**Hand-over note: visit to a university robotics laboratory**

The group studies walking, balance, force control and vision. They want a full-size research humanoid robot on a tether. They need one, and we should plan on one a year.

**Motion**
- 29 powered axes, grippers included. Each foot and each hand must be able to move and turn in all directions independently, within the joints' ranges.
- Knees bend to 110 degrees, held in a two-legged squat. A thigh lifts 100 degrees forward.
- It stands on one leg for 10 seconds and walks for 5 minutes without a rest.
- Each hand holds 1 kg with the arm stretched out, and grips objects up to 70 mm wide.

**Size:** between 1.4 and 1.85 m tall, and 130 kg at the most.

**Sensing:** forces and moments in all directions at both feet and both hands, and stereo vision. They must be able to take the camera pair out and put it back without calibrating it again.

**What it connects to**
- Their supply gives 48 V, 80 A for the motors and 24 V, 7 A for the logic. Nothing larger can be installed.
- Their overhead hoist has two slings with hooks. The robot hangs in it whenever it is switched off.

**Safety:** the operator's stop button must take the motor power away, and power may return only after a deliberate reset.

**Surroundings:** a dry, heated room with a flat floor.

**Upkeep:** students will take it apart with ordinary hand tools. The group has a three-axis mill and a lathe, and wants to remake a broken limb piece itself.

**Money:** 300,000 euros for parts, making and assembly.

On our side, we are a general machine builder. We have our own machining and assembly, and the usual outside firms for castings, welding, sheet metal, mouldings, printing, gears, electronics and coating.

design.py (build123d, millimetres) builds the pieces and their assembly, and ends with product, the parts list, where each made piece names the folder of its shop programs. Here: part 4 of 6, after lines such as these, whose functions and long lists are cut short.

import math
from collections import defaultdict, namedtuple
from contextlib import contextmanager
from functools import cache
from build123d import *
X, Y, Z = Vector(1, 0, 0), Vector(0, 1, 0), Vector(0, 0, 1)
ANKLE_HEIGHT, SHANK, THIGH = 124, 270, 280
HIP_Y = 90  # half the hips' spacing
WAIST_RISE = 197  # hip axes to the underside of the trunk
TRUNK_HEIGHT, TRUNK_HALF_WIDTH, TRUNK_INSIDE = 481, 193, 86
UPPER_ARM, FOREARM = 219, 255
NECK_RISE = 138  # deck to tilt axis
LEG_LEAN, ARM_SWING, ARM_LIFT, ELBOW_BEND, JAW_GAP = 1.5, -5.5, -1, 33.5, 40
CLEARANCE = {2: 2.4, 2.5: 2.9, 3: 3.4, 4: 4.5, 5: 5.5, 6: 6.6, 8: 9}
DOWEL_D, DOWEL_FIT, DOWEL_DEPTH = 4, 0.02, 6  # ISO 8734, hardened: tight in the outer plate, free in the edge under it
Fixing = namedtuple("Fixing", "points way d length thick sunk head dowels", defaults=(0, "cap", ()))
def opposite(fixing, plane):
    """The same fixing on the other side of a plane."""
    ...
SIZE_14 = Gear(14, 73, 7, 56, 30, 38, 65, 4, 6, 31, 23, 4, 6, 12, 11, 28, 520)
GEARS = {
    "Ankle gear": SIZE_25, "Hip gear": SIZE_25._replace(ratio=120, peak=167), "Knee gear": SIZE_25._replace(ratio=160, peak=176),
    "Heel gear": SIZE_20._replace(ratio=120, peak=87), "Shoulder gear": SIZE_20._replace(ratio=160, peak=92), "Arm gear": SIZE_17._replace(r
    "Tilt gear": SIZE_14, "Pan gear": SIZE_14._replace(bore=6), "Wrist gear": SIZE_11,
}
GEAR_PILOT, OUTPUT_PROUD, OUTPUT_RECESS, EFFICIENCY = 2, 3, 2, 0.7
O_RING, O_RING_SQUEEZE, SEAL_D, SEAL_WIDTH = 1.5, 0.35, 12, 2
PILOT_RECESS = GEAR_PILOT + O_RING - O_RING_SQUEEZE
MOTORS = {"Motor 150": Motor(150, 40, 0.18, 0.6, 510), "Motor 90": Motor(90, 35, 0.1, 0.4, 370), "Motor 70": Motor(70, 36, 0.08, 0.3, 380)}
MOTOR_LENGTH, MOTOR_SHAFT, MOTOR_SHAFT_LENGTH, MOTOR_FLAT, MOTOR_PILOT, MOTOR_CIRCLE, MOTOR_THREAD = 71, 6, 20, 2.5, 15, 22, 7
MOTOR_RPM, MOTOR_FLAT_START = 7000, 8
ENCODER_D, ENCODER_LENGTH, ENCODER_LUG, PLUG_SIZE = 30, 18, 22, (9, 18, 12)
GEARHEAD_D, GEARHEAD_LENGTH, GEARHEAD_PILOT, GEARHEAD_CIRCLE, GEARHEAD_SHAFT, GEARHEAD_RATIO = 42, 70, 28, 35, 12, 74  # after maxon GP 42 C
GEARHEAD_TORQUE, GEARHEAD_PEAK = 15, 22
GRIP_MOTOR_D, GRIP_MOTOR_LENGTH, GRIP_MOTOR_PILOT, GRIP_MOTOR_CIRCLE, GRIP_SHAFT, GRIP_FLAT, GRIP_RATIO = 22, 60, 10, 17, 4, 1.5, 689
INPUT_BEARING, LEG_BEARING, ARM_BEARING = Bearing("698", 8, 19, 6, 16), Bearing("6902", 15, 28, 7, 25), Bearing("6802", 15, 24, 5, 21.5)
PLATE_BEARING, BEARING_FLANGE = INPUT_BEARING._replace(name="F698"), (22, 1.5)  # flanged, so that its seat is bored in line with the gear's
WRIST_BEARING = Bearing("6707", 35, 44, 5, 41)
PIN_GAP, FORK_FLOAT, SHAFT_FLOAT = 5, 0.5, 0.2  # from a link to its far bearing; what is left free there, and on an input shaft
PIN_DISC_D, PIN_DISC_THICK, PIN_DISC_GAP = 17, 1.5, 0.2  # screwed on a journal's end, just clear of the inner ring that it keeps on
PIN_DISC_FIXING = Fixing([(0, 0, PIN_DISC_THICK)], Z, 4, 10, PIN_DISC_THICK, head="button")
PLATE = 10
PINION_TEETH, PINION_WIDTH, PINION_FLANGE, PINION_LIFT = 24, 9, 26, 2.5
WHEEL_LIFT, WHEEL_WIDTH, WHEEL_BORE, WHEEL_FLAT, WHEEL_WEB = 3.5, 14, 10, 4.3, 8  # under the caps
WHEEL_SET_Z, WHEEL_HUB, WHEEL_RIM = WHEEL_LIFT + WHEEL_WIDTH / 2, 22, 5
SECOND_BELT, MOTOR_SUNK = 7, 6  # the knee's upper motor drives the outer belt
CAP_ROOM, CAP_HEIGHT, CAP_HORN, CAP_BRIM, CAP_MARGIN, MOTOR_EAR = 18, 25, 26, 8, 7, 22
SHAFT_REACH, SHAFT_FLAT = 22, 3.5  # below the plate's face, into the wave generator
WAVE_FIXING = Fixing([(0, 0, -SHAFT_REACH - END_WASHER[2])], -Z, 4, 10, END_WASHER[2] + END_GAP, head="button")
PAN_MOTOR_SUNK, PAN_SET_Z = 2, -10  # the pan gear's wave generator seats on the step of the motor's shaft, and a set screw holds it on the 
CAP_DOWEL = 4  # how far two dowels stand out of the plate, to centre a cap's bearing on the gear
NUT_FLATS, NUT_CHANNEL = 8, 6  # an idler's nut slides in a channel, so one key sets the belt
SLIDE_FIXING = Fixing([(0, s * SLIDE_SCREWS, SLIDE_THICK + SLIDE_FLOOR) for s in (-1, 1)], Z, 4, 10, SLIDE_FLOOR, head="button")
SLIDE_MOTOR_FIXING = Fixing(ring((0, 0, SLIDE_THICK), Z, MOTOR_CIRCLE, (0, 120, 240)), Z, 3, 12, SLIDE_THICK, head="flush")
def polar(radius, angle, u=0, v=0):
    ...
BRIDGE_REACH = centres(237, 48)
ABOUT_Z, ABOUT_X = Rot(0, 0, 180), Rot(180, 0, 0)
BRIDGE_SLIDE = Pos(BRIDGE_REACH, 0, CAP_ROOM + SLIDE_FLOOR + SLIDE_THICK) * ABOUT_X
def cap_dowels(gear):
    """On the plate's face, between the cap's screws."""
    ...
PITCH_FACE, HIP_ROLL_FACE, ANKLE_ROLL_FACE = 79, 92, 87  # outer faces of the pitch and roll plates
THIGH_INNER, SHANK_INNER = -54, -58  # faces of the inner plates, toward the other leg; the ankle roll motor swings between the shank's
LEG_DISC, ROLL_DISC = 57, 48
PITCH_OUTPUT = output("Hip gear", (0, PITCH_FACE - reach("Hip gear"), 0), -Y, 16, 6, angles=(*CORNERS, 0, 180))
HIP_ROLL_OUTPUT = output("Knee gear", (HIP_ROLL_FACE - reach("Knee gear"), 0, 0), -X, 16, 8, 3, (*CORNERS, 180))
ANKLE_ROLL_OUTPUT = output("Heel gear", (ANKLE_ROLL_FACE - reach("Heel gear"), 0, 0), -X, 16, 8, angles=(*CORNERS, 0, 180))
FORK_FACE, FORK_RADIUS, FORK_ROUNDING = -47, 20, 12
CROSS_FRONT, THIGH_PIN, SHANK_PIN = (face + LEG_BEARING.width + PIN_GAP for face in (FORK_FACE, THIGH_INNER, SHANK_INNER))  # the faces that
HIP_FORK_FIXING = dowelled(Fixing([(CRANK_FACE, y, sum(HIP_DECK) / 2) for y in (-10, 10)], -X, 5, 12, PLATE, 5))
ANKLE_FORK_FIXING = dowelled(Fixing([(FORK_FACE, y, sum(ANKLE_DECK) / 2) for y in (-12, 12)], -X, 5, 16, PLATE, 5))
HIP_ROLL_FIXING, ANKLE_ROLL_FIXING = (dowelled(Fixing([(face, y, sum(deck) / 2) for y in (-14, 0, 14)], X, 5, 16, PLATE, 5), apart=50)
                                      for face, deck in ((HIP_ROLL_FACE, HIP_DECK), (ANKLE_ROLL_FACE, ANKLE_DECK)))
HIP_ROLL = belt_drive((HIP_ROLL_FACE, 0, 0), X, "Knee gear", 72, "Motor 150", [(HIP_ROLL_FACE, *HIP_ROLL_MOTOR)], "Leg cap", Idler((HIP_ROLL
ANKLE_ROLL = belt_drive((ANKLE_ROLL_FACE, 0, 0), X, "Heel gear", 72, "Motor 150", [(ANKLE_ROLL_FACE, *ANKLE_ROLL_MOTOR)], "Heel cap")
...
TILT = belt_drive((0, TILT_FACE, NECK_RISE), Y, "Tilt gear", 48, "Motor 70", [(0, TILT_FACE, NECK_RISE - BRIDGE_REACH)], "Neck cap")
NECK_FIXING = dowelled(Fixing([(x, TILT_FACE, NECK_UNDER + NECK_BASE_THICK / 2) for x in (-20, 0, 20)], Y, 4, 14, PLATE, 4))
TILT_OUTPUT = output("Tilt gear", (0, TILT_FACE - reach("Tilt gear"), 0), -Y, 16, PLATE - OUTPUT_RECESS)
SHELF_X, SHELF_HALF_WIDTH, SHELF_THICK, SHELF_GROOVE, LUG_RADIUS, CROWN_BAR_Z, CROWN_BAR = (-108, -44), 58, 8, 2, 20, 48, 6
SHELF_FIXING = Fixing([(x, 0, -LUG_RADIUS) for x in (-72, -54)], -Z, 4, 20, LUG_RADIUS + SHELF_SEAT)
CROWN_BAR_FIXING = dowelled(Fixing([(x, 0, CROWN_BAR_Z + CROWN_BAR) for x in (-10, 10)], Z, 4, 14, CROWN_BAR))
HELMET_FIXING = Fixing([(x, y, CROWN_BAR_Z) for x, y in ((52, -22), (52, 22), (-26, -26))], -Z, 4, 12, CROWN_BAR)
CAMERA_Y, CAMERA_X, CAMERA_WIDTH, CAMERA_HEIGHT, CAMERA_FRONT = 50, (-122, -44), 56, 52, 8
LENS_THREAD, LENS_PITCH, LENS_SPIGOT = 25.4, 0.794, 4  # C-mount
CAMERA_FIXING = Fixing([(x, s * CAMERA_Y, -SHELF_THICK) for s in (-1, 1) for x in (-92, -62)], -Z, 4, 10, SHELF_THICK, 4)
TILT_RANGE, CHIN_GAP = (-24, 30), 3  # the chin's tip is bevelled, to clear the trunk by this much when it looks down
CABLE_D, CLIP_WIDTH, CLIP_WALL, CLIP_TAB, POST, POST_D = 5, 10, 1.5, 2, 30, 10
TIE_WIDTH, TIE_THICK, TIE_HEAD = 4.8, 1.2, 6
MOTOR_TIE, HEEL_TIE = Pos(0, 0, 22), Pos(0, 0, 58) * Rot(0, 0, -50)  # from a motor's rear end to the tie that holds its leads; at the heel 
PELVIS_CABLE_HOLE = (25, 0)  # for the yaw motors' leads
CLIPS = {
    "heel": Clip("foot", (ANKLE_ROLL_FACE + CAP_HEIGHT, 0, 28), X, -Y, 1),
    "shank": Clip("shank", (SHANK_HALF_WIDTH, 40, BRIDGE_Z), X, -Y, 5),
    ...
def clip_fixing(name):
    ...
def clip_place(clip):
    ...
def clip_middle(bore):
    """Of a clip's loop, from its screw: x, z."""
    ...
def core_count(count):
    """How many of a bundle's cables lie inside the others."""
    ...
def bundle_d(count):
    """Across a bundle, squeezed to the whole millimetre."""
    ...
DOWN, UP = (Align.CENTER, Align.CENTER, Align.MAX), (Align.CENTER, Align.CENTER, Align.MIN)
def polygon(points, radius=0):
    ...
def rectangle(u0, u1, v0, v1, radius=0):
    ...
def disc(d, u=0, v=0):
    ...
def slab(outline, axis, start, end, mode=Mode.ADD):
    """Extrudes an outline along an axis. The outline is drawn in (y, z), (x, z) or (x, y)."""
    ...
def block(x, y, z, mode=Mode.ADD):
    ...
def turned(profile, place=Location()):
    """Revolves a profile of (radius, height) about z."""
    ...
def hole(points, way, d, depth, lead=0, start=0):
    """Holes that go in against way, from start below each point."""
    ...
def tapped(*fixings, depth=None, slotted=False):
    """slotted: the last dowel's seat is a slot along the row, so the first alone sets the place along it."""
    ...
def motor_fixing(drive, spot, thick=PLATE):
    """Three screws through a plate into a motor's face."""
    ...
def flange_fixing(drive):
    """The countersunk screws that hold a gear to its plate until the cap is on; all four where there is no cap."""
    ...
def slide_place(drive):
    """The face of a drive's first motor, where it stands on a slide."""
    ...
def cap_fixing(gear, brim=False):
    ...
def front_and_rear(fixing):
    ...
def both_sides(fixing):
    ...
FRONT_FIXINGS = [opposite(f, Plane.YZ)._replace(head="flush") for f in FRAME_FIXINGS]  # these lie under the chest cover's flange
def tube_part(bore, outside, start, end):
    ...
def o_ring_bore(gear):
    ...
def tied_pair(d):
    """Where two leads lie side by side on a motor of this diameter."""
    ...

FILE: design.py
def make_attitude_sensor(name):
    """A sealed box on a flange, its lead toward +x."""
    length, width, height = ATTITUDE_SENSORS[name][1]
    with BuildPart() as sensor:
        slab(rectangle(-length / 2, length / 2, -width / 2 - 8, width / 2 + 8, 3), Z, 0, SENSOR_FLANGE)
        slab(rectangle(-length / 2, length / 2, -width / 2, width / 2, 3), Z, SENSOR_FLANGE, height)
        hole([(0, s * (width / 2 + 4), SENSOR_FLANGE) for s in (-1, 1)], Z, CLEARANCE[ATTITUDE_FIXING.d], SENSOR_FLANGE)
    return sensor.part


def make_controller_case():
    (x0, x1), (z0, z1), w, t = PACK_X, PACK_Z, PACK_HALF_WIDTH, PACK_WALL
    with BuildPart() as case:
        slab(rectangle(x0, x1, -w, w, 3), Z, z0, z1)
        block((x0 + t, x1 - t), (t - w, w - t), (z0 + t, z1 - t), Mode.SUBTRACT)
        block((x0 + 20, x1 - 20), (30 - w, w - 30), (z1 - t, z1), Mode.SUBTRACT)
        for _, y, z in PACK_FIXING.points:
            slab(disc(14, y, z), X, x0, x0 + 12)
        tapped(PACK_FIXING, depth=12)
        for spots, d, height in ((PACK_RIVETS, 6, 1.5), (PACK_FEET, 15, 3)):
            with Locations(*[Plane((x0 + x, s * w, z0 + z), z_dir=Y * s) for x, z in spots for s in (-1, 1)]):
                Cone(d / 2, d / 2 - height, height, align=UP)
        with Locations(*[(x1, y, z0 + z) for y in (-80, 80) for z in range(30, 100, 10)]):
            Box(4 * t, 110, 4, mode=Mode.SUBTRACT)
    return case.part


def make_controller_fans():
    x, (length, width, height), top = sum(PACK_X) / 2, FAN_TRAY, PACK_Z[1]
    with BuildPart() as tray:
        slab(rectangle(x - length / 2, x + length / 2, -width / 2, width / 2, 6), Z, top, top + height)
        for y in (-70, 70):
            for d in (50, 80, 110):
                grille = disc(d, x, y) - disc(d - 20, x, y) - rectangle(x - 3, x + 3, -width, width)
                slab(grille, Z, top, top + height, Mode.SUBTRACT)
    return tray.part


def make_controller_cards():
    """The backplane with its cards."""
    x0, (z0, z1), t = PACK_X[0], PACK_Z, PACK_WALL
    with BuildPart() as cards:
        block((x0 + t, x0 + t + 3), (-140, 140), (z0 + 30, z1 - 40))
        for k in range(CARDS):
            y = (k - (CARDS - 1) / 2) * CARD_PITCH
            block((x0 + t, x0 + 125), (y - 0.8, y + 0.8), (z0 + 30, z1 - 55))
            for z in (90, 190, 290):
                block((x0 + 40, x0 + 90), (y, y + 5), (z0 + z, z0 + z + 40))
    return cards.part


def make_controller_plug():
    """A Sub-D 50 hood, its face at z = 0, with two jack screws and a cable clamp."""
    with BuildPart() as plug:
        slab(polygon([(-33, 0), (-33, -10), (-14, -HOOD_DEPTH), (14, -HOOD_DEPTH), (33, -10), (33, 0)]), X, -10, 10)
        slab(rectangle(-11, 11, -18, 18, 2), Z, -HOOD_DEPTH, 6 - HOOD_DEPTH)
        for s in (-1, 1):
            slab(disc(5, 0, s * 30.5), Z, -26, -10)
    return plug.part


def make_lifting_eye():
    """DIN 580 M8."""
    with BuildPart() as eye:
        turned([(0, -13), (EYE_THREAD / 2, -13), (EYE_THREAD / 2, 0), (10, 0), (9, 6), (0, 6)])
        with Locations(Pos(0, 0, 18.5) * Rot(90, 0, 0)):
            Torus(14, 4)
    return eye.part


def make_camera_body():
    with BuildPart() as body:
        slab(rectangle(-CAMERA_WIDTH / 2, CAMERA_WIDTH / 2, 0, CAMERA_HEIGHT, 3), X, *CAMERA_X)
        hole([(x, 0, 0) for x, y, _ in CAMERA_FIXING.points if y > 0], -Z, CAMERA_FIXING.d, 9)
        hole([(CAMERA_X[0], 0, CAMERA_HEIGHT / 2)], -X, LENS_THREAD, LENS_SPIGOT + 2)
    return body.part


def make_camera_front():
    face, middle = CAMERA_X[0] - CAMERA_FRONT, CAMERA_HEIGHT / 2
    with BuildPart() as front:
        slab(rectangle(-CAMERA_WIDTH / 2, CAMERA_WIDTH / 2, 0, CAMERA_HEIGHT, 3), X, face, CAMERA_X[0])
        slab(disc(34, 0, middle), X, face - 6, face)
        slab(disc(LENS_THREAD, 0, middle), X, CAMERA_X[0], CAMERA_X[0] + LENS_SPIGOT)
        hole([(face - 6, 0, middle)], -X, 20, 4, 3)
    return front.part


def make_insert():
    return tube_part(4, 5, -8, 0)


# ================================================================ putting it together
places, bodies, steps = defaultdict(list), defaultdict(list, pelvis=[]), [[]]
joins, joints, couples, drives, stops, tools, cables = [], [], [], [], [], [], []
screws, dowels, belts, sockets, clips, ties = {}, {}, {}, {}, {}, set()

# A piece that serves both sides is symmetric about y = 0, or takes this turn on the left.
TURNED_ON_LEFT = {
    **dict.fromkeys(["Hip cross", "Ankle cross", "Shoulder plate", "Yoke base", "Yoke cheek"], ABOUT_X),
    **dict.fromkeys(["Knee hub", "Shank bridge", "Shank web", "Shank plate", "Shank inner plate", "Elbow base", "Elbow cheek", "Forearm spine", "Forearm side", "Forearm skin",
                     "Twist plate", "Side panel", "Wrist hub", "Hand plate", "Hand base", "Hand side"], ABOUT_Z),
    **dict.fromkeys(["Thigh web", "Thigh front web"], Pos(0, PITCH_FACE + THIGH_INNER, 0)),
    "Thigh cover": Pos(-2 * LEG_DISC - SHEET, 0, 0) * ABOUT_Z,
    "Pack rail": Pos(0, 2 * RAIL_Y, 0),
}
STANDARD = {"cap": ("Screw", "ISO4762"), "button": ("Button screw", "ISO7380"), "flush": ("Countersunk screw", "ISO10642"), "set": ("Set screw", "ISO4026")}


def facing(point, way):
    return Plane(Vector(point), x_dir=Y if abs(way.X) > 0.9 else X - way * way.X, z_dir=way).location


class Side:
    """Places pieces and notes bodies, joints and steps. Places are given for the right side; the left is its mirror image."""

    def __init__(self, name="", flip=False):
        self.side, self.flip = name, flip

    def name(self, word):
        return word if word in ("pelvis", "trunk") or not self.side else f"{self.side} {word}"

    def place(self, at):
        if not self.flip:
            return at
        plane = Plane(at)
        return Plane(*[Vector(v.X, -v.Y, v.Z) for v in (plane.origin, plane.x_dir, plane.z_dir)]).location

    def point(self, frame, p=(0, 0, 0)):
        return [round(v, 4) for v in self.place(frame * Pos(p)).position]

    def way(self, frame, v):
        return self.point(Location((0, 0, 0), frame.orientation), v)

    def copy(self, piece, at, body):
        places[piece].append(self.place(at * TURNED_ON_LEFT.get(piece, Location()) if self.flip else at))
        bodies[self.name(body)].append(f"{piece}-{len(places[piece])}")
        return bodies[self.name(body)][-1]

    def step(self, copies, frame, way, travel):
        steps[-1].append({"put": copies, "from": self.way(frame, way), "travel": travel} if steps[-1] else {"put": copies})

    def put(self, piece, at, body, way=Z, travel=60):
        self.step([name := self.copy(piece, at, body)], at, way, travel)
        return name

    def put_handed(self, piece, at, body, way=Z, travel=60):
        return self.put(f"{self.side.capitalize()} {piece}", at, body, way, travel)

    @contextmanager
    def group(self, name, frame, way, travel=150):
        """What is built aside first."""
        steps.append([])
        yield
        inner = steps.pop()
        steps[-1].append({"group": self.name(name), "steps": inner})
        self.step(["@" + self.name(name)], frame, way, travel)
        if len(steps[-1]) == 2 or all("group" in s for s in steps[-1][:-1]):
            steps[-1][-1] = {"put": steps[-1][-1]["put"]}

    def screw(self, frame, body, *fixings, travel=0):
        for f in fixings:
            piece = f"{STANDARD[f.head][0]} M{f.d}x{f.length}"
            screws[piece] = (f.head, f.d, f.length)
            self.step([self.copy(piece, frame * facing(Vector(p) - f.way * f.sunk, f.way), body) for p in f.points], frame, f.way, travel or f.length + f.sunk + 5)

    def dowel(self, frame, body, seat, ends, way, length):
        """Presses dowels into their seat from the side of way, until their leading ends lie at the given points."""
        dowels[piece := f"Dowel {DOWEL_D}x{length}"] = length
        pins = [self.copy(piece, frame * facing(p, way), body) for p in ends]
        self.step(pins, frame, way, length + 5)
        joins.extend([pin, seat, "press"] for pin in pins)

    def fasten(self, frame, body, plate, *fixings):
        """Dowels a body's plate to what lies under it, then screws it down."""
        seat = next(name for name in reversed(bodies[self.name(body)]) if name.lower().rpartition("-")[0].endswith(plate))
        for f in [f for f in fixings if f.dowels]:
            self.dowel(frame, body, seat, [p - f.way * (f.thick + DOWEL_DEPTH) for p in f.dowels], f.way, f.thick + DOWEL_DEPTH)
        self.screw(frame, body, *fixings)

    def set_screw(self, frame, body, flat, z, d, length):
        self.screw(frame, body, Fixing([(flat + length + 25, 0, z)], X, d, length, 0, 25, "set"))

    def clip(self, *names):
        for name in names:
            clip = CLIPS[name]
            at, bore = frames[clip.link] * clip_place(clip), bundle_d(clip.count)
            if clip.post:
                self.put("Clip post", at, clip.link, Z, 20)
            clips[piece := f"Clip {bore}"] = bore
            self.put(piece, at, clip.link, Z, 20)
            self.screw(frames[clip.link], clip.link, clip_fixing(name))

    def bearing(self, bearing, frame, centre, way, seat, outer_body, inner_body):
        """Presses a bearing into its seat by its outer ring; the inner ring will slide onto a journal."""
        at = frame * facing(Vector(centre) - way * bearing.width, way)
        outer, inner = self.copy(f"Bearing {bearing.name} outer ring", at, outer_body), self.copy(f"Bearing {bearing.name} inner ring", at, inner_body)
        self.step([outer, inner], at, Z, 30)
        joins.append([outer, seat, "press"])

    def shaft_bearing(self, bearing, at, way, shaft, outer_body, inner_body):
        """Presses a bearing onto a shaft by its inner ring; the outer ring will slide into its seat."""
        outer, inner = self.copy(f"Bearing {bearing.name} outer ring", at, outer_body), self.copy(f"Bearing {bearing.name} inner ring", at, inner_body)
        self.step([outer, inner], at, way, 30)
        joins.append([inner, shaft, "press"])

    def pin(self, piece, frame, centre, way, seat, body):
        joins.append([self.put(piece, frame * facing(centre, way), body, Z, 20), seat, "press"])

    def pin_disc(self, frame, centre, way, body):
        """Keeps a far-side bearing's inner ring on its journal; centre and way are the bearing's."""
        at = frame * facing(Vector(centre) + way * PIN_DISC_GAP, way)
        self.put("Pin disc", at, body, Z, 20)
        self.screw(at, body, PIN_DISC_FIXING)

    def hinge(self, name, on, moves, frame, axis, limits=None, pose=0):
        """A joint at the frame's origin; gives the frame of the moving link in its pose."""
        along = [-v if self.flip else v for v in self.way(frame, axis)]
        joints.append({"name": self.name(name), "type": "hinge", "on": self.name(on), "moves": self.name(moves), "at": self.point(frame), "axis": along})
        if limits:
            joints[-1]["range"] = [limit - pose for limit in limits]
        return frame * Rot(*(axis * pose))

    def gear(self, piece, fixed, driven, housing_at, output_at, *inside):
        """A strain wave unit with its flange's face at z = 0 goes over its wave generator, or brings it inside, onto its O-ring; gives its output."""
        self.put(f"O-ring {o_ring_bore(GEARS[piece])}", housing_at * Pos(0, 0, (GEAR_PILOT + PILOT_RECESS) / 2), fixed, -Z, 25)
        parts = [self.copy(f"{piece} housing", housing_at, fixed), *inside, self.copy(f"{piece} output", output_at, driven)]
        self.step(parts, housing_at, -Z, 40)
        return parts[-1]

    def input_shaft(self, name, drive, at, fixed):
        """The shaft goes into the plate with its pulley and bearings, and the wave generator onto its end; gives pulley and wave generator."""
        body = f"{name} input"
        with self.group(f"{name} shaft", at, Z, 50):
            shaft = self.put("Input shaft", at, body)
            wheel = self.put("Leg pulley" if drive.teeth == 72 else "Arm pulley", at, body, Z, 30)
            self.set_screw(at, body, WHEEL_FLAT, WHEEL_SET_Z, 4, 8)
            self.shaft_bearing(PLATE_BEARING, at * Pos(0, 0, -PLATE_BEARING.width), -Z, shaft, fixed, body)
            self.shaft_bearing(INPUT_BEARING, at * Pos(0, 0, CAP_ROOM - SHAFT_FLOAT), Z, shaft, fixed, body)
        self.put("Shaft sleeve", at * Pos(0, 0, -PLATE_BEARING.width), body, -Z, 25)
        wave = self.put(f"{drive.gear} wave generator", at * Pos(0, 0, -PLATE), body, -Z, 25)
        self.put("End washer", at * Pos(0, 0, -SHAFT_REACH), body, -Z, 10)
        self.screw(at, body, WAVE_FIXING)
        return wheel, wave

    def gear_couple(self, name, gear, at, fixed, wave, out):
        """The input turns the other way from the output."""
        joint = next(j for j in joints if j["name"] == self.name(name))
        self.hinge(f"{name} input", fixed, f"{name} input", at, Z)
        sense = Vector(joint["axis"]).dot(Vector(joints[-1]["axis"])) * (1 if joint["on"] == self.name(fixed) else -1)
        couples.append({"follows": self.name(f"{name} input"), "drive": self.name(name), "ratio": -round(sense) * gear.ratio, "between": [wave, out], "unit": True})

    def motor(self, name, piece, at, fixed, rotor_body, plug=0):
        turned_at = at * Rot(0, 0, plug)
        parts = [self.copy(f"{piece} case", turned_at, fixed), self.copy(f"{piece} rotor", at, rotor_body), self.copy(f"{piece} plug", turned_at * Pos(0, 0, -MOTOR_LENGTH), fixed)]
        self.step(parts, at, -Z, 40)
        sockets[self.name(name)] = (fixed, turned_at * Pos(0, 0, -MOTOR_LENGTH), parts[0])
        return parts[:2]

    def sliding_motor(self, name, piece, at, fixed, plug):
        """A motor is screwed to its slide, and the slide into its pocket."""
        with self.group(f"{name} slide", at, -Z, 40):
            self.put("Motor slide", at, fixed)
            parts = self.motor(name, piece, at, fixed, name, plug)
            self.screw(at, fixed, SLIDE_MOTOR_FIXING)
        self.screw(at, fixed, SLIDE_FIXING)
        return parts

    def rate(self, name, by, motor, gear, belt=1, motors=1):
        ratio = gear.ratio * belt
        drives.append({"joint": self.name(name), "by": by, "rated": int(min(motors * motor.torque * ratio * EFFICIENCY, gear.torque)),
                       "peak": int(min(motors * motor.peak * ratio * EFFICIENCY, gear.peak)), "speed": round(MOTOR_RPM * 6 / ratio), "brake": False})

    def drive(self, name, drive, frame, plate, fixed, driven, driven_frame, plug=0, through=False, clock=0):
        """Fits a drive's shaft, gear, dowels and motors to its plate, and gives the work that remains: small pulleys, belts and cap."""
        gear, motor, at = GEARS[drive.gear], MOTORS[drive.motor], frame * drive.plane.location
        bridged, shaft_body = "bridge" in str(drive.cap), f"{name} input"
        flange = at * Pos(0, 0, -PLATE)
        output_at = Location(flange.position, (driven_frame * facing((0, 0, 0), drive.plane.z_dir) * Rot(0, 0, clock)).orientation)
        housing_at = flange * Rot(0, 0, 180 / gear.holes if through else 0)
        large, wave = self.input_shaft(name, drive, at, fixed) if drive.cap else (None, self.copy(f"{drive.gear} wave generator", flange * ABOUT_Z, shaft_body))
        out = self.gear(drive.gear, fixed, driven, housing_at, output_at, *[wave] * (not drive.cap))
        if not through:
            self.screw(frame, fixed, flange_fixing(drive))
        if drive.cap:
            self.dowel(at, fixed, plate, [p - Z * PLATE for p in cap_dowels(gear)], Z, PLATE + CAP_DOWEL)
        else:
            joins.append([self.put("Shaft seal", at, fixed, Z, 20), plate, "press"])
        rotors = [f"{name} motor" + " 2" * k for k in range(len(drive.motors))]
        by = []
        for k, spot in enumerate([] if bridged else drive.motors):
            if drive.slide and not k:
                by += self.sliding_motor(rotors[k], drive.motor, at * slide_place(drive), fixed, plug)
            else:
                by += self.motor(rotors[k], drive.motor, at * Pos(spot + Z * (k * MOTOR_SUNK - PLATE)), fixed, rotors[k], plug)
                self.screw(frame, fixed, motor_fixing(drive, spot, PLATE - k * MOTOR_SUNK))

        def small_pulley(place, body):
            pulley = self.put("Motor pulley", place, body, Z, 25)
            self.set_screw(place, body, MOTOR_FLAT, PINION_WIDTH / 2, 3, 6)
            return pulley

        def finish():
            self.gear_couple(name, gear, at, fixed, wave, out)
            wheel = large or small_pulley(at * Pos(0, 0, PINION_LIFT) * ABOUT_Z, shaft_body)
            pulleys = [] if bridged else [small_pulley(at * Pos(spot + Z * (PINION_LIFT + k * SECOND_BELT)), rotors[k]) for k, spot in enumerate(drive.motors)]
            if drive.idler:
                idler_at, idler = at * Pos(drive.idler.at), "Knee idler" if len(drive.motors) > 1 else "Idler"
                if drive.idler.slack:
                    self.put("Nut M5", idler_at * Pos(0, 0, NUT_CHANNEL - PLATE) * ABOUT_X * Rot(0, 0, 90), fixed, Z, 12)
                roller = self.copy(f"{idler} roller", idler_at, f"{name} idler")
                self.step([self.copy(f"{idler} stud", idler_at, fixed), roller], at, Z, 40)
            piece, laid = f"{name.capitalize()} belt", []

            def lay_belts():
                for k in range(len(drive.motors)):
                    kind = piece if k == 0 else f"{name.capitalize()} outer belt"
                    z = CAP_ROOM - PINION_LIFT - PINION_WIDTH / 2 if bridged else PINION_LIFT + PINION_WIDTH / 2 + k * SECOND_BELT
                    belts[kind] = (drive, k)
                    laid.append(self.copy(kind, at * Pos(0, 0, z) * (ABOUT_X if self.flip else Location()), fixed))
                    steps[-1].append({"put": [laid[-1]], "in_place": "wound"})  # an endless belt, slipped over the small pulley's flange while it is slack

            if not bridged:
                lay_belts()
            if drive.cap:
                if bridged:  # the belt hangs on the motor's pulley, and slides over the large one as the bridge comes down
                    with self.group(f"{name} bridge", at, Z, 40):
                        self.put(drive.cap, at, fixed)
                        by.extend(self.sliding_motor(rotors[0], drive.motor, at * BRIDGE_SLIDE, fixed, plug))
                        pulleys.append(small_pulley(at * Pos(BRIDGE_REACH, 0, CAP_ROOM - PINION_LIFT) * ABOUT_X, rotors[0]))
                        lay_belts()
                else:
                    self.put(drive.cap, at, fixed, Z, 40)
                if not through:
                    self.screw(at, fixed, cap_fixing(gear, brim=drive.cap == "Hip cap"))
            for rotor, spot, pulley, belt in zip(rotors, drive.motors, pulleys, laid):
                self.hinge(rotor, fixed, rotor, at * Pos(spot), Z)
                couples.append({"follows": self.name(rotor), "drive": self.name(shaft_body), "between": [pulley, wheel], "belt": belt})
            if drive.idler:
                self.hinge(f"{name} idler", fixed, f"{name} idler", idler_at, Z)
                couples.append({"follows": self.name(f"{name} idler"), "drive": self.name(shaft_body), "between": [roller, wheel], "belt": laid[-1], "crossed": not drive.idler.inside})
            self.rate(name, by[:2], motor, gear, drive.teeth / PINION_TEETH, len(drive.motors))

        return finish


RIGHT, LEFT, MIDDLE = Side("right"), Side("left", flip=True), Side()
PELVIS = Pos(0, 0, ANKLE_HEIGHT + (THIGH + SHANK) * math.cos(math.radians(LEG_LEAN)))
TRUNK = PELVIS * Pos(0, 0, WAIST_RISE)
frames = {"pelvis": PELVIS, "trunk": TRUNK}


def leg_joints(s):
    frames["hip"] = s.hinge("hip yaw", "pelvis", "hip", PELVIS * Pos(0, HIP_Y, 0), -Z, (-50, 90))
    frames["hip cross"] = s.hinge("hip roll", "hip", "hip cross", frames["hip"], X, (-31, 23))
    frames["thigh"] = s.hinge("hip pitch", "hip cross", "thigh", frames["hip cross"], -Y, (-128, 43), -LEG_LEAN)
    frames["shank"] = s.hinge("knee", "thigh", "shank", frames["thigh"] * Pos(0, 0, -THIGH), -Y, (-97, 135))
    frames["ankle cross"] = s.hinge("ankle pitch", "shank", "ankle cross", frames["shank"] * Pos(0, 0, -SHANK), -Y, (-115, 23), LEG_LEAN)
    frames["foot"] = s.hinge("ankle roll", "ankle cross", "foot", frames["ankle cross"], -X, (-19, 31))


def arm_joints(s):
    frames["yoke"] = s.hinge("shoulder swing", "trunk", "yoke", TRUNK * SHOULDER, Y, (-180, 180), ARM_SWING)
    frames["upper arm"] = s.hinge("shoulder lift", "yoke", "upper arm", frames["yoke"], X, (-23, 135), ARM_LIFT)
    frames["elbow fork"] = s.hinge("arm twist", "upper arm", "elbow fork", frames["upper arm"] * Pos(0, 0, -UPPER_ARM), Z, (-180, 180))
    frames["forearm"] = s.hinge("elbow", "elbow fork", "forearm", frames["elbow fork"], Y, (-49, 110), ELBOW_BEND)
    frames["wrist"] = s.hinge("forearm twist", "forearm", "wrist", frames["forearm"] * Pos(0, 0, -FOREARM), Z, (-180, 180))
    frames["hand"] = s.hinge("wrist pitch", "wrist", "hand", frames["wrist"], Y, (-16, 90))


def cross(s, body, seat):
    """A cross goes onto its roll gear from the front."""
    at = frames[body]
    part = s.put(body.capitalize(), at, body, -X)
    s.screw(at, body, seat.fixing)
    s.pin("Leg pin", at, (CROSS_FRONT, 0, 0), -X, part, body)
    return part


def fork(s, joint, body, fixing):
    at = frames[body]
    with s.group(f"{joint} fork", at, -X, 40):
        plate = s.put(f"{joint.capitalize()} fork", at, body)
        s.bearing(LEG_BEARING, at, (FORK_FACE, 0, 0), -X, plate, body, f"{joint} cross")
    s.fasten(at, body, "fork", fixing)
    s.pin_disc(at, (FORK_FACE, 0, 0), -X, f"{joint} cross")


def build_leg(s):
    hip, thigh, shank, foot = (frames[link] for link in ("hip", "thigh", "shank", "foot"))
    with s.group("leg", hip, X, 200):
        s.put("Ankle sensor", foot * Pos(0, 0, FOOT_UNDER + FOOT_THICK), "foot")
        s.put("Ankle base", foot, "foot")
        s.screw(foot, "foot", SENSOR_TOP_FIXING)
        sole = s.put("Foot plate", foot, "foot", -Z)
        s.screw(foot, "foot", SOLE_FIXING)
        for x, way in zip(BAND_X, (-X, X)):
            joins.append([s.put("Foot band", foot * Pos(x, 0, FOOT_UNDER), "foot", way), sole, "glue"])
        with s.group("heel", foot, X):
            s.drive("ankle roll", ANKLE_ROLL, foot, s.put("Heel plate", foot, "foot"), "foot", "ankle cross", frames["ankle cross"], 0)()
        s.fasten(foot, "foot", "heel plate", ANKLE_ROLL_FIXING)
        ankle_cross = cross(s, "ankle cross", ANKLE_ROLL_OUTPUT)
        fork(s, "ankle", "foot", ANKLE_FORK_FIXING)

        with s.group("shank side", shank, Y):
            s.drive("ankle pitch", ANKLE_PITCH, shank, s.put("Shank plate", shank, "shank"), "shank", "ankle cross", frames["ankle cross"], 120)()
            with s.group("knee bridge", shank, -Y):
                s.put("Shank bridge", shank, "shank")
                s.put("Knee hub", shank, "shank")
                s.fasten(shank, "shank", "shank bridge", HUB_FIXING)
            s.put("Shank web", shank, "shank", -Y)
            s.fasten(shank, "shank", "shank plate", BRIDGE_FIXING, SHANK_WEB_FIXING)
        s.screw(frames["ankle cross"], "ankle cross", PITCH_OUTPUT.fixing)
        s.pin("Leg pin", frames["ankle cross"], (0, SHANK_PIN, 0), -Y, ankle_cross, "ankle cross")

        with s.group("thigh side", thigh, Y):
            plate = s.put_handed("thigh plate", thigh, "thigh")
            s.drive("hip pitch", HIP_PITCH, thigh, plate, "thigh", "hip cross", frames["hip cross"], -60)()
            s.drive("knee", KNEE, thigh, plate, "thigh", "shank", shank, 120)()
            s.put("Thigh web", thigh, "thigh", -Y)
            s.put("Thigh front web", thigh, "thigh", -Y)
            s.fasten(thigh, "thigh", "thigh plate", THIGH_WEB_FIXING, FRONT_WEB_FIXING)
        s.screw(shank, "shank", KNEE_OUTPUT.fixing)
        with s.group("shank inner side", shank, -Y):
            plate = s.put("Shank inner plate", shank, "shank")
            s.bearing(LEG_BEARING, shank, (0, SHANK_INNER, -SHANK), -Y, plate, "shank", "ankle cross")
            s.pin("Leg pin", shank, (0, THIGH_PIN, 0), -Y, plate, "shank")
        s.fasten(shank, "shank", "inner plate", INNER_BRIDGE_FIXING, opposite(SHANK_WEB_FIXING, SHANK_MIDDLE))
        s.pin_disc(shank, (0, SHANK_INNER, -SHANK), -Y, "ankle cross")

        with s.group("hip rear", hip, -Y, 250):
            hip_roll_belt = s.drive("hip roll", HIP_ROLL, hip, s.put_handed("hip plate", hip, "hip"), "hip", "hip cross", frames["hip cross"], -60)
            hip_cross = cross(s, "hip cross", HIP_ROLL_OUTPUT)
        s.screw(frames["hip cross"], "hip cross", PITCH_OUTPUT.fixing)
        s.pin("Leg pin", frames["hip cross"], (0, THIGH_PIN, 0), -Y, hip_cross, "hip cross")
        with s.group("thigh inner side", thigh, -Y):
            plate = s.put_handed("thigh inner plate", thigh, "thigh")
            for z, body in ((0, "hip cross"), (-THIGH, "shank")):
                s.bearing(LEG_BEARING, thigh, (0, THIGH_INNER, z), -Y, plate, "thigh", body)
        s.fasten(thigh, "thigh", "inner plate", opposite(THIGH_WEB_FIXING, THIGH_MIDDLE), opposite(FRONT_WEB_FIXING, THIGH_MIDDLE))
        s.pin_disc(thigh, (0, THIGH_INNER, 0), -Y, "hip cross")
        s.pin_disc(thigh, (0, THIGH_INNER, -THIGH), -Y, "shank")
        s.put("Thigh cover", thigh, "thigh", -X)
        s.screw(thigh, "thigh", COVER_FIXING)
    s.fasten(hip, "hip", "hip plate", HIP_ROLL_FIXING)
    fork(s, "hip", "hip", HIP_FORK_FIXING)
    hip_roll_belt()
    s.clip("heel", "shank", "thigh", "pelvis side", "pelvis rear")


def build_pelvis():
    m = MIDDLE
    plate = m.put("Pelvis plate", PELVIS, "pelvis")
    joins.append([m.put("Deck grommet", PELVIS * Pos(*PELVIS_CABLE_HOLE, PELVIS_FACE), "pelvis"), plate, "press"])
    for s in (RIGHT, LEFT):
        s.drive("hip yaw", HIP_YAW[1], PELVIS, plate, "pelvis", "hip", frames["hip"], -60, clock=YAW_CLOCK)()
    for x in WALL_X:
        m.put("Pelvis wall", PELVIS * Pos(x, 0, PELVIS_FACE), "pelvis")
    with m.group("waist", PELVIS, Z):
        m.put("Trunk floor", TRUNK, "trunk")
        with m.group("waist drive", TRUNK, Z):
            m.drive("waist", WAIST, TRUNK, m.put("Waist plate", TRUNK, "trunk"), "trunk", "pelvis", PELVIS, 180, through=True)()
        m.screw(TRUNK, "trunk", WAIST_FIXING)
        m.put("Pelvis top", PELVIS, "pelvis", -Z)
        m.screw(PELVIS, "pelvis", WAIST_OUTPUT.fixing)
    m.screw(PELVIS, "pelvis", WALL_FIXING, travel=160)
    for s in (RIGHT, LEFT):
        s.put("Hip top", frames["hip"], "hip", -Z)
        s.screw(frames["hip"], "hip", YAW_OUTPUT.fixing)

def build_trunk():
    m, at = MIDDLE, TRUNK
    for name, (spot, _) in ATTITUDE_SENSORS.items():
        m.put(name, at * Pos(*spot, FLOOR_THICK), "trunk")
    m.screw(at, "trunk", ATTITUDE_FIXING)
    with m.group("back", at, X, 300):
        back = m.put("Back plate", at, "trunk")
        grommets = [m.copy("Lead grommet", at * facing(p, X), "trunk") for p in LEAD_HOLES] + [m.copy("Slot grommet", at * facing((FRAME_FACE, 0, z), X), "trunk") for z in CABLE_SLOTS]
        m.step(grommets, at, X, 15)
        joins.extend([part, back, "press"] for part in grommets)
        for rack in RACKS.values():
            for k, place in enumerate(rack):
                kind = "Grip amplifier" if k == GRIP_SLOT else "Amplifier"
                m.step([m.copy(f"{kind} {part}", at * place, "trunk") for part in ("frame", "board", "terminals")], at, -X, 160)
        m.screw(at, "trunk", AMPLIFIER_FIXING)
        m.step([m.copy("Spacer", at * BOARD * Pos(x, y, 0), "trunk") for x, y, _ in BOARD_FIXING.points], at, -X, 20)
        m.step([m.copy(name, at * unit.at, "trunk") for name, unit in SWITCHGEAR.items()], at, -X, 60)
        m.step([m.copy(f"Tether {part}", at * INLET, "trunk") for part in ("socket", "plug")], at, X, 40)
        m.screw(at, "trunk", SPACER_FIXING, SWITCHGEAR_FIXING, INLET_FIXING)
        m.put("Power board", at * BOARD, "trunk")
        m.screw(at * BOARD, "trunk", BOARD_FIXING)
    m.fasten(at, "trunk", "back plate", FLOOR_FIXING)
    for s in (RIGHT, LEFT):
        shoulder = at * SHOULDER
        with s.group("swing drive", shoulder, -X, 200):
            s.drive("shoulder swing", SWING, shoulder, s.put("Shoulder plate", shoulder, "trunk"), "trunk", "yoke", frames["yoke"], 180)()
        s.fasten(shoulder, "trunk", "back plate", SHOULDER_FIXING)
        s.clip("back")
    with m.group("deck", at, Z):
        deck = m.put("Trunk deck", at, "trunk")
        joins.append([m.put("Deck grommet", at * Pos(*DECK_CABLE_HOLE[:2], TRUNK_HEIGHT), "trunk"), deck, "press"])
        top = at * Pos(0, 0, TRUNK_HEIGHT) * ABOUT_X
        joins.append([m.put("Shaft seal", top * Pos(0, 0, PILOT_RECESS + SEAL_WIDTH), "trunk", -Z, 15), deck, "press"])
        by = m.motor("neck pan motor", "Motor 90", at * Pos(0, 0, PAN_MOTOR_FACE), "trunk", "neck pan input", 180)
        m.screw(at, "trunk", PAN_MOTOR_FIXING)
        wave = m.put("Pan gear wave generator", top, "neck pan input", -Z, 25)
        m.set_screw(top, "neck pan input", MOTOR_FLAT, PAN_SET_Z, 3, 6)
        out = m.gear("Pan gear", "trunk", "neck", top, top)
        m.gear_couple("neck pan", GEARS["Pan gear"], top, "trunk", wave, out)
        m.rate("neck pan", by, MOTORS["Motor 90"], GEARS["Pan gear"])
        m.screw(at, "trunk", PAN_FIXING)
        m.step([m.copy("Lifting eye", at * Pos(EYE_AT[0], y, TRUNK_HEIGHT), "trunk") for y in (-EYE_AT[1], EYE_AT[1])], at, Z, 20)
    m.fasten(at, "trunk", "back plate", DECK_FIXING)
    m.clip("deck")
    with m.group("controller", at, X):
        m.step([m.copy(f"Controller {part}", at, "trunk") for part in ("case", "cards", "fans")] +
               [m.copy("Controller plug", at * Pos(x, y, PACK_Z[0]), "trunk") for x, y in PACK_PLUGS], at, X, 100)
        for s in (RIGHT, LEFT):
            s.put("Pack rail", at, "trunk", -X)
        m.screw(at, "trunk", PACK_FIXING)
    m.screw(at, "trunk", RAIL_FIXING, travel=PACK_X[1] - TRUNK_INSIDE)
    for s in (RIGHT, LEFT):
        s.clip("lower rail", "upper rail")
    m.put("Front frame", at, "trunk", -X)
    m.fasten(at, "trunk", "front frame", *FRONT_FIXINGS)


def build_covers():
    """A side panel comes in from the front under the arm, up past the swing gear, and onto its flange."""
    for s in (RIGHT, LEFT):
        path = [s.way(TRUNK, move) for move in (SLANT.y_dir * 12, SLANT.z_dir * -(PANEL_TOP + 60), X * -260)]
        steps[-1].append({"put": [s.copy("Side panel", TRUNK, "trunk")], "path": path})
        s.screw(TRUNK, "trunk", PANEL_FIXING, PANEL_UPPER_FIXING)
    MIDDLE.put("Chest cover", TRUNK, "trunk", -X)
    MIDDLE.screw(TRUNK, "trunk", CHEST_FIXING)


def build_gripper(s, at):
    """The same gripper serves both hands: a pinion drives two racks apart."""
    s.put("Palm", at, "hand")
    face = at * Pos(0, 0, PALM_TOP) * ABOUT_X
    by = [s.copy("Grip motor case", face, "hand"), s.copy("Grip motor shaft", face, "grip pinion")]
    s.step(by, at, Z, 30)
    s.screw(at, "hand", GRIP_MOTOR_FIXING)
    pinion = s.put("Grip pinion", at, "grip pinion", -Z, 30)
    joins.append([pinion, by[1], "glue"])  # the flat drives; retaining compound keeps it on
    per_degree = math.radians(GRIP_TEETH * MODULE / 2)
    travel = [-JAW_GAP / 2, JAW_STROKE - JAW_GAP / 2]
    s.hinge("gripper", "hand", "grip pinion", at, Z, [round(t / per_degree, 2) for t in travel])
    drives.append({"joint": s.name("gripper"), "by": by, "rated": 0.7, "peak": 1, "speed": round(MOTOR_RPM * 6 / GRIP_RATIO), "brake": False})
    return pinion, per_degree, travel


def build_hand(s):
    wrist, hand = frames["wrist"], frames["hand"]
    plain, at = Side(s.side), s.place(hand)
    s.put("Wrist sensor", hand * Pos(0, 0, HAND_TOP_Z), "hand")
    s.put("Hand base", hand, "hand")
    s.put("Hand top", hand, "hand", -Z)
    s.screw(hand, "hand", WRIST_SENSOR_FIXING, HAND_TOP_FIXING)
    for side in (hand, hand * ABOUT_Z):
        s.put("Hand side", side, "hand", Y)
        s.screw(side, "hand", HAND_SIDE_FIXING)
    with plain.group("palm", at, -Z, 80):
        pinion, per_degree, travel = build_gripper(plain, at)
    palm, pads = f"Palm-{len(places['Palm'])}", []
    plain.screw(at, "hand", PALM_FIXING)
    jaws = {"jaw": at * Pos(0, JAW_GAP / 2, 0), "second jaw": at * ABOUT_Z * Pos(0, JAW_GAP / 2, 0)}
    racks = [plain.put("Rack", jaw_at, body, -Z, 30) for body, jaw_at in jaws.items()]
    for (body, jaw_at), rack in zip(jaws.items(), racks):
        with plain.group(body, jaw_at, -Z, 40):
            jaw = plain.put("Jaw", jaw_at, body)
            for x, y in BUSHES:
                joins.append([plain.put("Ball bush", jaw_at * facing((x, y, ROD_Z), Y), body, Z if y > 0 else -Z, 20), jaw, "glue"])
            pads.append(plain.put("Jaw pad", jaw_at, body, -Y, 10))
            joins.append([pads[-1], jaw, "glue"])
        plain.screw(jaw_at, body, RACK_FIXING)
        joints.append({"name": s.name(body), "type": "slide", "on": s.name("hand"), "moves": s.name(body), "at": plain.point(jaw_at, (ROD_X, 0, ROD_Z)), "axis": plain.way(jaw_at, Y), "range": travel})
        couples.append({"follows": s.name(body), "drive": s.name("gripper"), "ratio": per_degree, "between": [rack, pinion]})
        stops.append({"joint": s.name(body), "at": travel[1], "between": [jaw, palm]})
    stops.extend({"joint": s.name(body), "at": travel[0], "between": pads} for body in ("jaw", "second jaw"))
    for x in RODS:
        joins.append([plain.put("Guide rod", at * Pos(x, 0, ROD_Z) * Rot(90, 0, 0), "hand", Z, 130), palm, "glue"])
    tools.append({"on": palm, "at": plain.point(at, (0, 0, JAW_UNDER + PAD_HEIGHT / 2)), "payload_kg": 1})
    with s.group("wrist drive", hand, Y):
        s.drive("wrist pitch", WRIST, hand, s.put("Hand plate", hand, "hand"), "hand", "wrist", wrist, -120)()
    s.screw(hand, "hand", HAND_BASE_FIXING)


def build_forearm(s):
    at = frames["forearm"]
    with s.group("forearm core", at, Y):
        s.put("Forearm end", at, "forearm")
        face = at * Pos(0, 0, FOREARM_END + END_BLOCK) * ABOUT_X * Rot(0, 0, -90)
        end = face * Pos(0, 0, -GEARHEAD_LENGTH - MOTOR_LENGTH)
        by = [s.copy("Twist motor case", face, "forearm"), s.copy("Twist motor shaft", face, "wrist")]
        s.step([*by, s.copy("Twist motor plug", end, "forearm")], at, Z, 40)
        s.screw(at, "forearm", GEARHEAD_FIXING)
        sockets[s.name("forearm twist motor")] = ("forearm", end, by[0])
        s.rate("forearm twist", by, MOTORS["Motor 70"], SIZE_14._replace(ratio=GEARHEAD_RATIO, torque=GEARHEAD_TORQUE, peak=GEARHEAD_PEAK))
        s.put("Forearm spine", at, "forearm", -Y)
        s.put("Forearm side", at, "forearm", Y)
        s.screw(at, "forearm", *both_sides(END_FIXING))
        for middle, fixing in zip((SKIN_MIDDLE, SKIN_MIDDLE.inverse()), front_and_rear(SKIN_FIXING)):
            s.put("Forearm skin", at * middle, "forearm", fixing.way)
            s.screw(at, "forearm", fixing)
    wrist = frames["wrist"]
    with s.group("wrist hub", wrist, -Z, 40):
        s.shaft_bearing(WRIST_BEARING, wrist * Pos(0, 0, WRIST_BEARING_Z), Z, s.put("Wrist hub", wrist, "wrist"), "forearm", "wrist")
    s.screw(wrist, "wrist", HUB_END_FIXING)
    with s.group("hand", wrist, Y, 120):
        build_hand(s)
    s.screw(wrist, "wrist", WRIST_OUTPUT.fixing)
    s.clip("hand", "forearm")


def build_arm(s):
    yoke, upper, elbow, forearm = (frames[link] for link in ("yoke", "upper arm", "elbow fork", "forearm"))
    s.put("Yoke base", yoke, "yoke", Y)
    s.screw(yoke, "yoke", SWING_OUTPUT.fixing)
    with s.group("arm", yoke, X, 250):
        s.drive("shoulder lift", LIFT, yoke, s.put_handed("lift plate", yoke, "yoke"), "yoke", "upper arm", upper, -60)()
        s.put("Shoulder drum", upper, "upper arm", -X)
        s.screw(upper, "upper arm", LIFT_OUTPUT.fixing)
        s.put("Shoulder lid", upper, "upper arm", -X, 20)
        s.screw(upper, "upper arm", LID_FIXING)
        s.put("Arm tube", upper, "upper arm", -Z)
        s.fasten(upper, "upper arm", "arm tube", TUBE_FIXING)
        with s.group("twist drive", upper, -Z, 130):
            s.drive("arm twist", TWIST, upper, s.put("Twist plate", upper, "upper arm"), "upper arm", "elbow fork", elbow, 60, through=True)()
        s.screw(upper, "upper arm", TWIST_FIXING)
        s.put("Twist pointer", upper, "upper arm", -X)
        s.screw(upper, "upper arm", BAR_FIXING)
        s.put("Elbow base", elbow, "elbow fork", -Z)
        s.screw(elbow, "elbow fork", TWIST_OUTPUT.fixing)
        with s.group("lower arm", elbow, Y):
            build_forearm(s)
            with s.group("elbow drive", elbow, Y):
                s.drive("elbow", ELBOW, elbow, s.put_handed("elbow plate", elbow, "elbow fork"), "elbow fork", "forearm", forearm, 0)()
            s.screw(forearm, "forearm", ELBOW_OUTPUT.fixing)
            s.pin("Elbow pin", forearm, (0, -FOREARM_HALF, 0), -Y, f"Forearm spine-{len(places['Forearm spine'])}", "forearm")
        s.fasten(elbow, "elbow fork", "elbow plate", ELBOW_FIXING)
        with s.group("elbow cheek", elbow, -Y, 40):
            cheek = s.put("Elbow cheek", elbow, "elbow fork")
            s.bearing(ARM_BEARING, elbow, (0, -ELBOW_INSIDE - CHEEK, 0), -Y, cheek, "elbow fork", "forearm")
        s.fasten(elbow, "elbow fork", "elbow cheek", ELBOW_CHEEK_FIXING)
        s.pin_disc(elbow, (0, -ELBOW_INSIDE - CHEEK, 0), -Y, "forearm")
    s.fasten(yoke, "yoke", "lift plate", LIFT_FIXING)
    with s.group("yoke cheek", yoke, -X, 40):
        cheek = s.put("Yoke cheek", yoke, "yoke")
        s.bearing(ARM_BEARING, yoke, (-YOKE_INSIDE - CHEEK, 0, 0), -X, cheek, "yoke", "upper arm")
    s.fasten(yoke, "yoke", "yoke cheek", CHEEK_FIXING)
    s.pin_disc(yoke, (-YOKE_INSIDE - CHEEK, 0, 0), -X, "upper arm")
    s.clip("arm")


def build_head():
    m, neck, head = MIDDLE, frames["neck"], frames["head"]
    m.put("Neck base", neck, "neck")
    m.screw(neck, "neck", PAN_OUTPUT.fixing)
    with m.group("head", neck, Z, 200):
        m.drive("neck tilt", TILT, neck, m.put("Neck plate", neck, "neck"), "neck", "head", head, -60)()
        m.put("Head lug", head, "head", -Y)
        m.screw(head, "head", TILT_OUTPUT.fixing)
        m.put("Crown bar", head, "head")
        m.fasten(head, "head", "crown bar", CROWN_BAR_FIXING)
        with m.group("helmet", head, Z, 220):
            crown = m.put("Helmet crown", head, "head")
            inserts = [m.copy("Insert M4", head * Pos(x, y, z + CROWN_BAR) * ABOUT_X, "head") for x, y, z in HELMET_FIXING.points]
            m.step(inserts, head, -Z, 15)
            joins.extend([insert, crown, "press"] for insert in inserts)  # melted in
            joins.append([m.put("Helmet", head, "head", -Z), crown, "glue"])
        m.screw(head, "head", HELMET_FIXING)
        with m.group("cameras", head, -X, 130):
            m.put("Camera shelf", head, "head")
            for y in (-CAMERA_Y, CAMERA_Y):
                m.step([m.copy(f"Camera {part}", head * Pos(0, y, 0), "head") for part in ("body", "front")], head, Z, 20)
            m.screw(head, "head", CAMERA_FIXING)
        m.screw(head, "head", SHELF_FIXING)
    m.fasten(neck, "neck", "neck plate", NECK_FIXING)
    m.clip("neck")


MIDDLE.hinge("waist", "pelvis", "trunk", TRUNK, Z, (-40, 40))
frames["neck"] = MIDDLE.hinge("neck pan", "trunk", "neck", TRUNK * Pos(0, 0, TRUNK_HEIGHT), Z, (-180, 180))
frames["head"] = MIDDLE.hinge("neck tilt", "neck", "head", frames["neck"] * Pos(0, 0, NECK_RISE), Y, TILT_RANGE)
for side in (RIGHT, LEFT):
    leg_joints(side)
    arm_joints(side)
build_pelvis()
for side in (RIGHT, LEFT):
    build_leg(side)
build_trunk()
for side in (RIGHT, LEFT):
    build_arm(side)
build_head()
build_covers()


# ================================================================ electrics
# Supply: the tether brings 48 V, 80 A for the motors (their rated currents add up to 77 A), 24 V, 7 A for controller and safety relay, the stop loop and the host's link.
#   48 V: tether socket, main fuse 80 A, contactor, power board, in 16 mm2. On the board twelve 20 A fuses each guard a 2.5 mm2 feeder to two or three amplifiers,
#     which take 9.4 A at the most when rated, and 30 A at their peaks. All fuses are rated 58 V. The laboratory's supply is left out; 48 V is a safe extra-low voltage, so the frame has no earth.
#   Braking: a shunt regulator hangs on the board's bus, behind the contactor, and holds it at 54 V with up to 20 A. It takes the 560 J of a half-metre fall, in a stop too.
#   24 V: socket to controller, whose cards give 5 V to the encoders and 12 V to the sensors; it stays on in a stop.
#   Stop: the operator's button at the tether's far end opens both channels of the safety relay. That drops the contactor and a second one in series, in the button's box, and tells the controller, which takes all enables away.
#     The relay latches: it closes again only by the reset button, and only if both contactors' mirror contacts show the poles open. The second contactor closes with the relay, before the precharge.
#     The controller's watchdog has two contacts, one in the contactor's coil line and one in the precharge relay's: a hung controller opens both, and the bus is dead.
#   Precharge: the safety relay's other contact leads from the fuse holder's 5 A branch through the board's relay and a 10 ohm PTC thermistor to the bus.
#     The controller closes that relay for one second, then the contactor, once the set points lie at the present angles, and opens the relay again.
#     If the bus is shorted or loaded meanwhile, the thermistor heats and shuts the current off by itself.
# Motors: each of the 31 has an amplifier of its own and a dark two-core cable of 0.75 mm2. There are no brakes.
#   29 amplifiers give 5 A, and 10 A peak. The grippers' two give 0.25 A: a grip of 28 N takes 17 mA, and their limit is set to the gearhead's peak, 35 mA.
#   Each amplifier's current limits are set to what its motor and gear bear. All are wired alike: the feeder to "48 V in", from "48 V on" to the next one's "48 V in", then "motor" and "command".
#   Side racks, from below: ankle roll, ankle pitch, knee, knee 2, hip pitch, hip roll, hip yaw, wrist pitch, forearm twist, gripper, elbow, arm twist, shoulder lift.
#   Middle rack, from the left: left shoulder swing, neck tilt, neck pan, waist, right shoulder swing.
#   Commands: each amplifier has a thin black screened cable of four cores, its own +-10 V pair and its enable pair, from the front row of plugs under the controller.
# Between two clips or ties a bundle hangs in a loop that is long enough for the whole range of the joints it passes. What turns with the trunk stays above or outside the hips' drives.
# Encoders, force sensors and attitude sensors: a grey cable each, to the plugs under the controller. The cameras' cables share the neck's loop, and reach the tether through its socket.
# Fans: inside the controller, on its own supply.
MOTOR_CABLE, SIGNAL_CABLE, SUPPLY_CABLE, TETHER_CABLE = (CABLE_D, "#4a4843 plastic"), (CABLE_D, "#a39a86 plastic"), (CABLE_D, "black rubber"), (9, "#8d877a plastic")
COMMAND_CABLE, CONTROL_CABLE, LACING = (3.5, "black rubber"), (4, "#4a4843 plastic"), (2, "black plastic")
MAIN_D, JUMPER_D, LANE, BEND, SLING_D, HOIST_RISE = 8, 3, 6, 17, 18, 850
POLES = {1: "#b02018 plastic", -1: "black rubber"}
LANES = (157, 161, 165)  # beside a rail, for the command cables
RAIL_POWER, RAIL_SIGNAL = (10, 9, 8, 7, 6), (0, 1, 2, 3, 4, 5, 11)  # the leg's and the arm's places in the lower rail's clip

Spot = namedtuple("Spot", "body at way")
Station = namedtuple("Station", "link at way count spread tie", defaults=(1, False))  # on the middle of a bundle of so many cables; spread: how far they part


def spot(s, link, point, way=None, frame=None):
    """A point of a cable, given in its link's frame."""
    frame = frames[link] if frame is None else frame
    return Spot(s.name(link), Vector(s.point(frame, point)), way and Vector(s.way(frame, way)).normalized())


def headings(spots):
    """The direction at each point: as given, or that of the arc through its neighbours."""
    chords = [b.at - a.at for a, b in zip(spots, spots[1:])]
    arcs = [chords[0], *[a / a.dot(a) + b / b.dot(b) for a, b in zip(chords, chords[1:])], chords[-1]]
    return [p.way or arc.normalized() for p, arc in zip(spots, arcs)]


def lay(kind, *spots):
    tidy = lambda v, digits: [round(c, digits) for c in v]
    cables.append({"d": kind[0], "finish": kind[1], "through": [[p.body, tidy(p.at, 2), tidy(way, 3)] for p, way in zip(spots, headings(spots))]})


def backward(spots):
    return [p._replace(way=p.way and -p.way) for p in spots[::-1]]


def packed(count):
    """The middles of a tight bundle's cables, the inner ones first."""
    core = core_count(count)
    circle = lambda n, radius: [polar(radius, k * 360 / n) for k in range(n)]
    return circle(core, (core > 1) * CABLE_D / 2) + circle(count - core, (bundle_d(count) - CABLE_D) / 2)


def free(count, *points, spread=1):
    """Stations of a hanging bundle, as (link, x, y, z)."""
    return [Station(link, Vector(*p), None, count, spread) for link, *p in points]


def tied(count, point):
    return [station._replace(tie=True) for station in free(count, point)]


def held(name, way):
    """Into a clip and out of it."""
    clip = CLIPS[name]
    x, z = clip_middle(bundle_d(clip.count))
    middle = Vector(clip.seat) + clip.side * x + clip.way * (clip.post + z)
    return [Station(clip.link, middle + way * end * CLIP_WIDTH / 2, way, clip.count) for end in (-1, 1)]


def lace(middle, way, u, v, d):
    """Two turns of lacing cord round a bundle of this diameter."""
    r, turns = (d + LACING[0]) / 2, [polar(1, 90 * k) for k in range(9)]
    lay(LACING, *[Spot(middle.body, middle.at + (u * a + v * b) * r + way * (k - 4) * LACING[0] / 4, (v * a - u * b).normalized()) for k, (a, b) in enumerate(turns)])


def harness(s, *runs):
    """Lays out a bundle and ties it. Gives a function for the way of its k-th cable, which joins it at the first station that has room for it."""
    stations = [station for run in runs for station in run]
    spots = [spot(s, station.link, station.at, station.way) for station in stations]
    ways, sides = headings(spots), []
    across = min((X, Z), key=lambda axis: abs(axis.dot(ways[0])))
    for before, way, p, station in zip([ways[0], *ways], ways, spots, stations):
        if before.cross(way).length > 1e-6:
            across = across.rotate(Axis((0, 0, 0), before.cross(way)), before.get_angle(way))
        across = (across - way * across.dot(way)).normalized()
        sides.append((across * station.spread, way.cross(across) * station.spread * (-1 if s.flip else 1)))
        if station.tie:
            lace(p, way, *sides[-1], bundle_d(station.count))
    ways[0], ways[-1] = spots[0].way, spots[-1].way
    return lambda k: [Spot(p.body, p.at + u * a + v * b, way) for p, way, (u, v), station in zip(spots, ways, sides, stations) for a, b in packed(station.count)[k:k + 1]]


def leads(s, motor, way=X):
    """Where a motor's power and encoder cables leave its plug: outward, or along the motor either way."""
    link, frame, _ = sockets[s.name(motor) if s.side != "left" else RIGHT.name(motor)]
    depth, width, height = PLUG_SIZE
    face = Vector(ENCODER_LUG + depth / 2, 0, -3 - height / 2) + Vector(way.X * depth / 2, 0, way.Z * height / 2)
    return [spot(s, link, face + Y * side * width / 3.5, way, frame) for side in (-1, 1)]


def lead_pair(s, starts, *points):
    """Two leads side by side, from where they start through (link, x, y, z)."""
    middle = [starts[0][-1]._replace(at=(starts[0][-1].at + starts[1][-1].at) / 2), *[spot(s, link, p) for link, *p in points]]
    across, ways = starts[1][-1].at - starts[0][-1].at, [list(start) for start in starts]
    for p, way in list(zip(middle, headings(middle)))[1:] if points else []:
        across = (across - way * across.dot(way)).normalized() * CABLE_D
        for side, own in zip((-1, 1), ways):
            own.append(p._replace(at=p.at + across * side / 2))
    return ways


def loose_leads(s, motor, *points, way=X):
    """A motor's leads on their way to a clip on its own link."""
    return lead_pair(s, [[start] for start in leads(s, motor, way)], *points)


def tied_leads(s, motor, piece, *points, at=MOTOR_TIE):
    """A motor's leads run along it under a tie, before they cross a joint."""
    (link, frame, _), d = sockets[RIGHT.name(motor)], MOTORS[piece].d
    ties.add(piece := f"Motor tie {d}")
    steps[-1].append({"put": [tie := s.copy(piece, frame * at, link)], "in_place": "tied"})
    joins.append([tie, sockets[s.name(motor)][2], "tie"])
    halfway = frame * Location(at.position / 2, at.orientation / 2)
    under = [[spot(s, link, (x + 2, y, 0), None, halfway), *[spot(s, link, (x, y, end * TIE_WIDTH / 2), Z, frame * at) for end in (-1, 1)]] for x, y in tied_pair(d)]
    return lead_pair(s, [[start, *way] for start, way in zip(leads(s, motor, Z), under)], *points)


def terminal(rack, k, mouth, pole=0):
    """The mouth of one of an amplifier's terminals, heading in."""
    return spot(MIDDLE, "trunk", (MOUTHS[mouth][0] + pole * JUMPER_D / 2, AMPLIFIER_SIZE[1] / 2 - 2, TERMINAL_Z), -Y, TRUNK * RACKS[rack][k])


def to_amplifier(s, k, mouth, lane=None):
    """Up a lane (x, y) behind the trunk, through the back plate, along a side rack and round into a terminal. The command cable lies under the motor's."""
    frame, up = TRUNK * RACKS[s.side][k], -1 if s.flip else 1
    z, bend = (TERMINAL_Z + 1.9 * up, BEND) if mouth == "motor" else (TERMINAL_Z - 2.6 * up, 12)
    points = [((FRAME + 2, LEAD_Y, z), -X), ((0, LEAD_Y, z), -X), ((MOUTHS[mouth][0] + bend, AMPLIFIER_SIZE[1] / 2 - 2 + bend, z), -X)]
    if lane:
        x, y = lane[0] - TRUNK_INSIDE, lane[1] - STACK_Y
        points.insert(0, ((x, y, z - up * math.hypot(x - FRAME, y - LEAD_Y)), Z * up))
    return [*[spot(MIDDLE, "trunk", p, way, frame) for p, way in points], terminal(s.side, k, mouth)]


def to_controller(s, plug, pin):
    """Up into one of the hoods under the controller."""
    x, y, z = plug[0] + (pin % 3 - 1) * LANE, plug[1] + (pin // 3 - 1) * LANE, PACK_Z[0] - HOOD_DEPTH
    return [spot(s, "trunk", (x, y, z), Z)]


def through_slot(s, slot, y):
    """Out through a slot in the back plate, and down the gap."""
    z, x = CABLE_SLOTS[slot], FRAME_FACE + 18 + 10 * slot
    return [spot(s, "trunk", (TRUNK_INSIDE, y, z), X), spot(s, "trunk", (FRAME_FACE, y, z), X), spot(s, "trunk", (x, y, z + FRAME_FACE - x), -Z)]


def under_controller(gap, hood):
    """From the gap to a hood, close under the controller, where the pelvis turns below it."""
    last, (end,) = gap[-1], hood
    foot = Vector(last.at.X, last.at.Y, end.at.Z)
    level = (end.at - foot).normalized()
    return [*gap, *[last._replace(at=foot)] * (last.at.Z > foot.Z + BEND), Spot("trunk", foot + (level - Z) * BEND, level), Spot("trunk", end.at - (level + Z) * BEND, level), end]
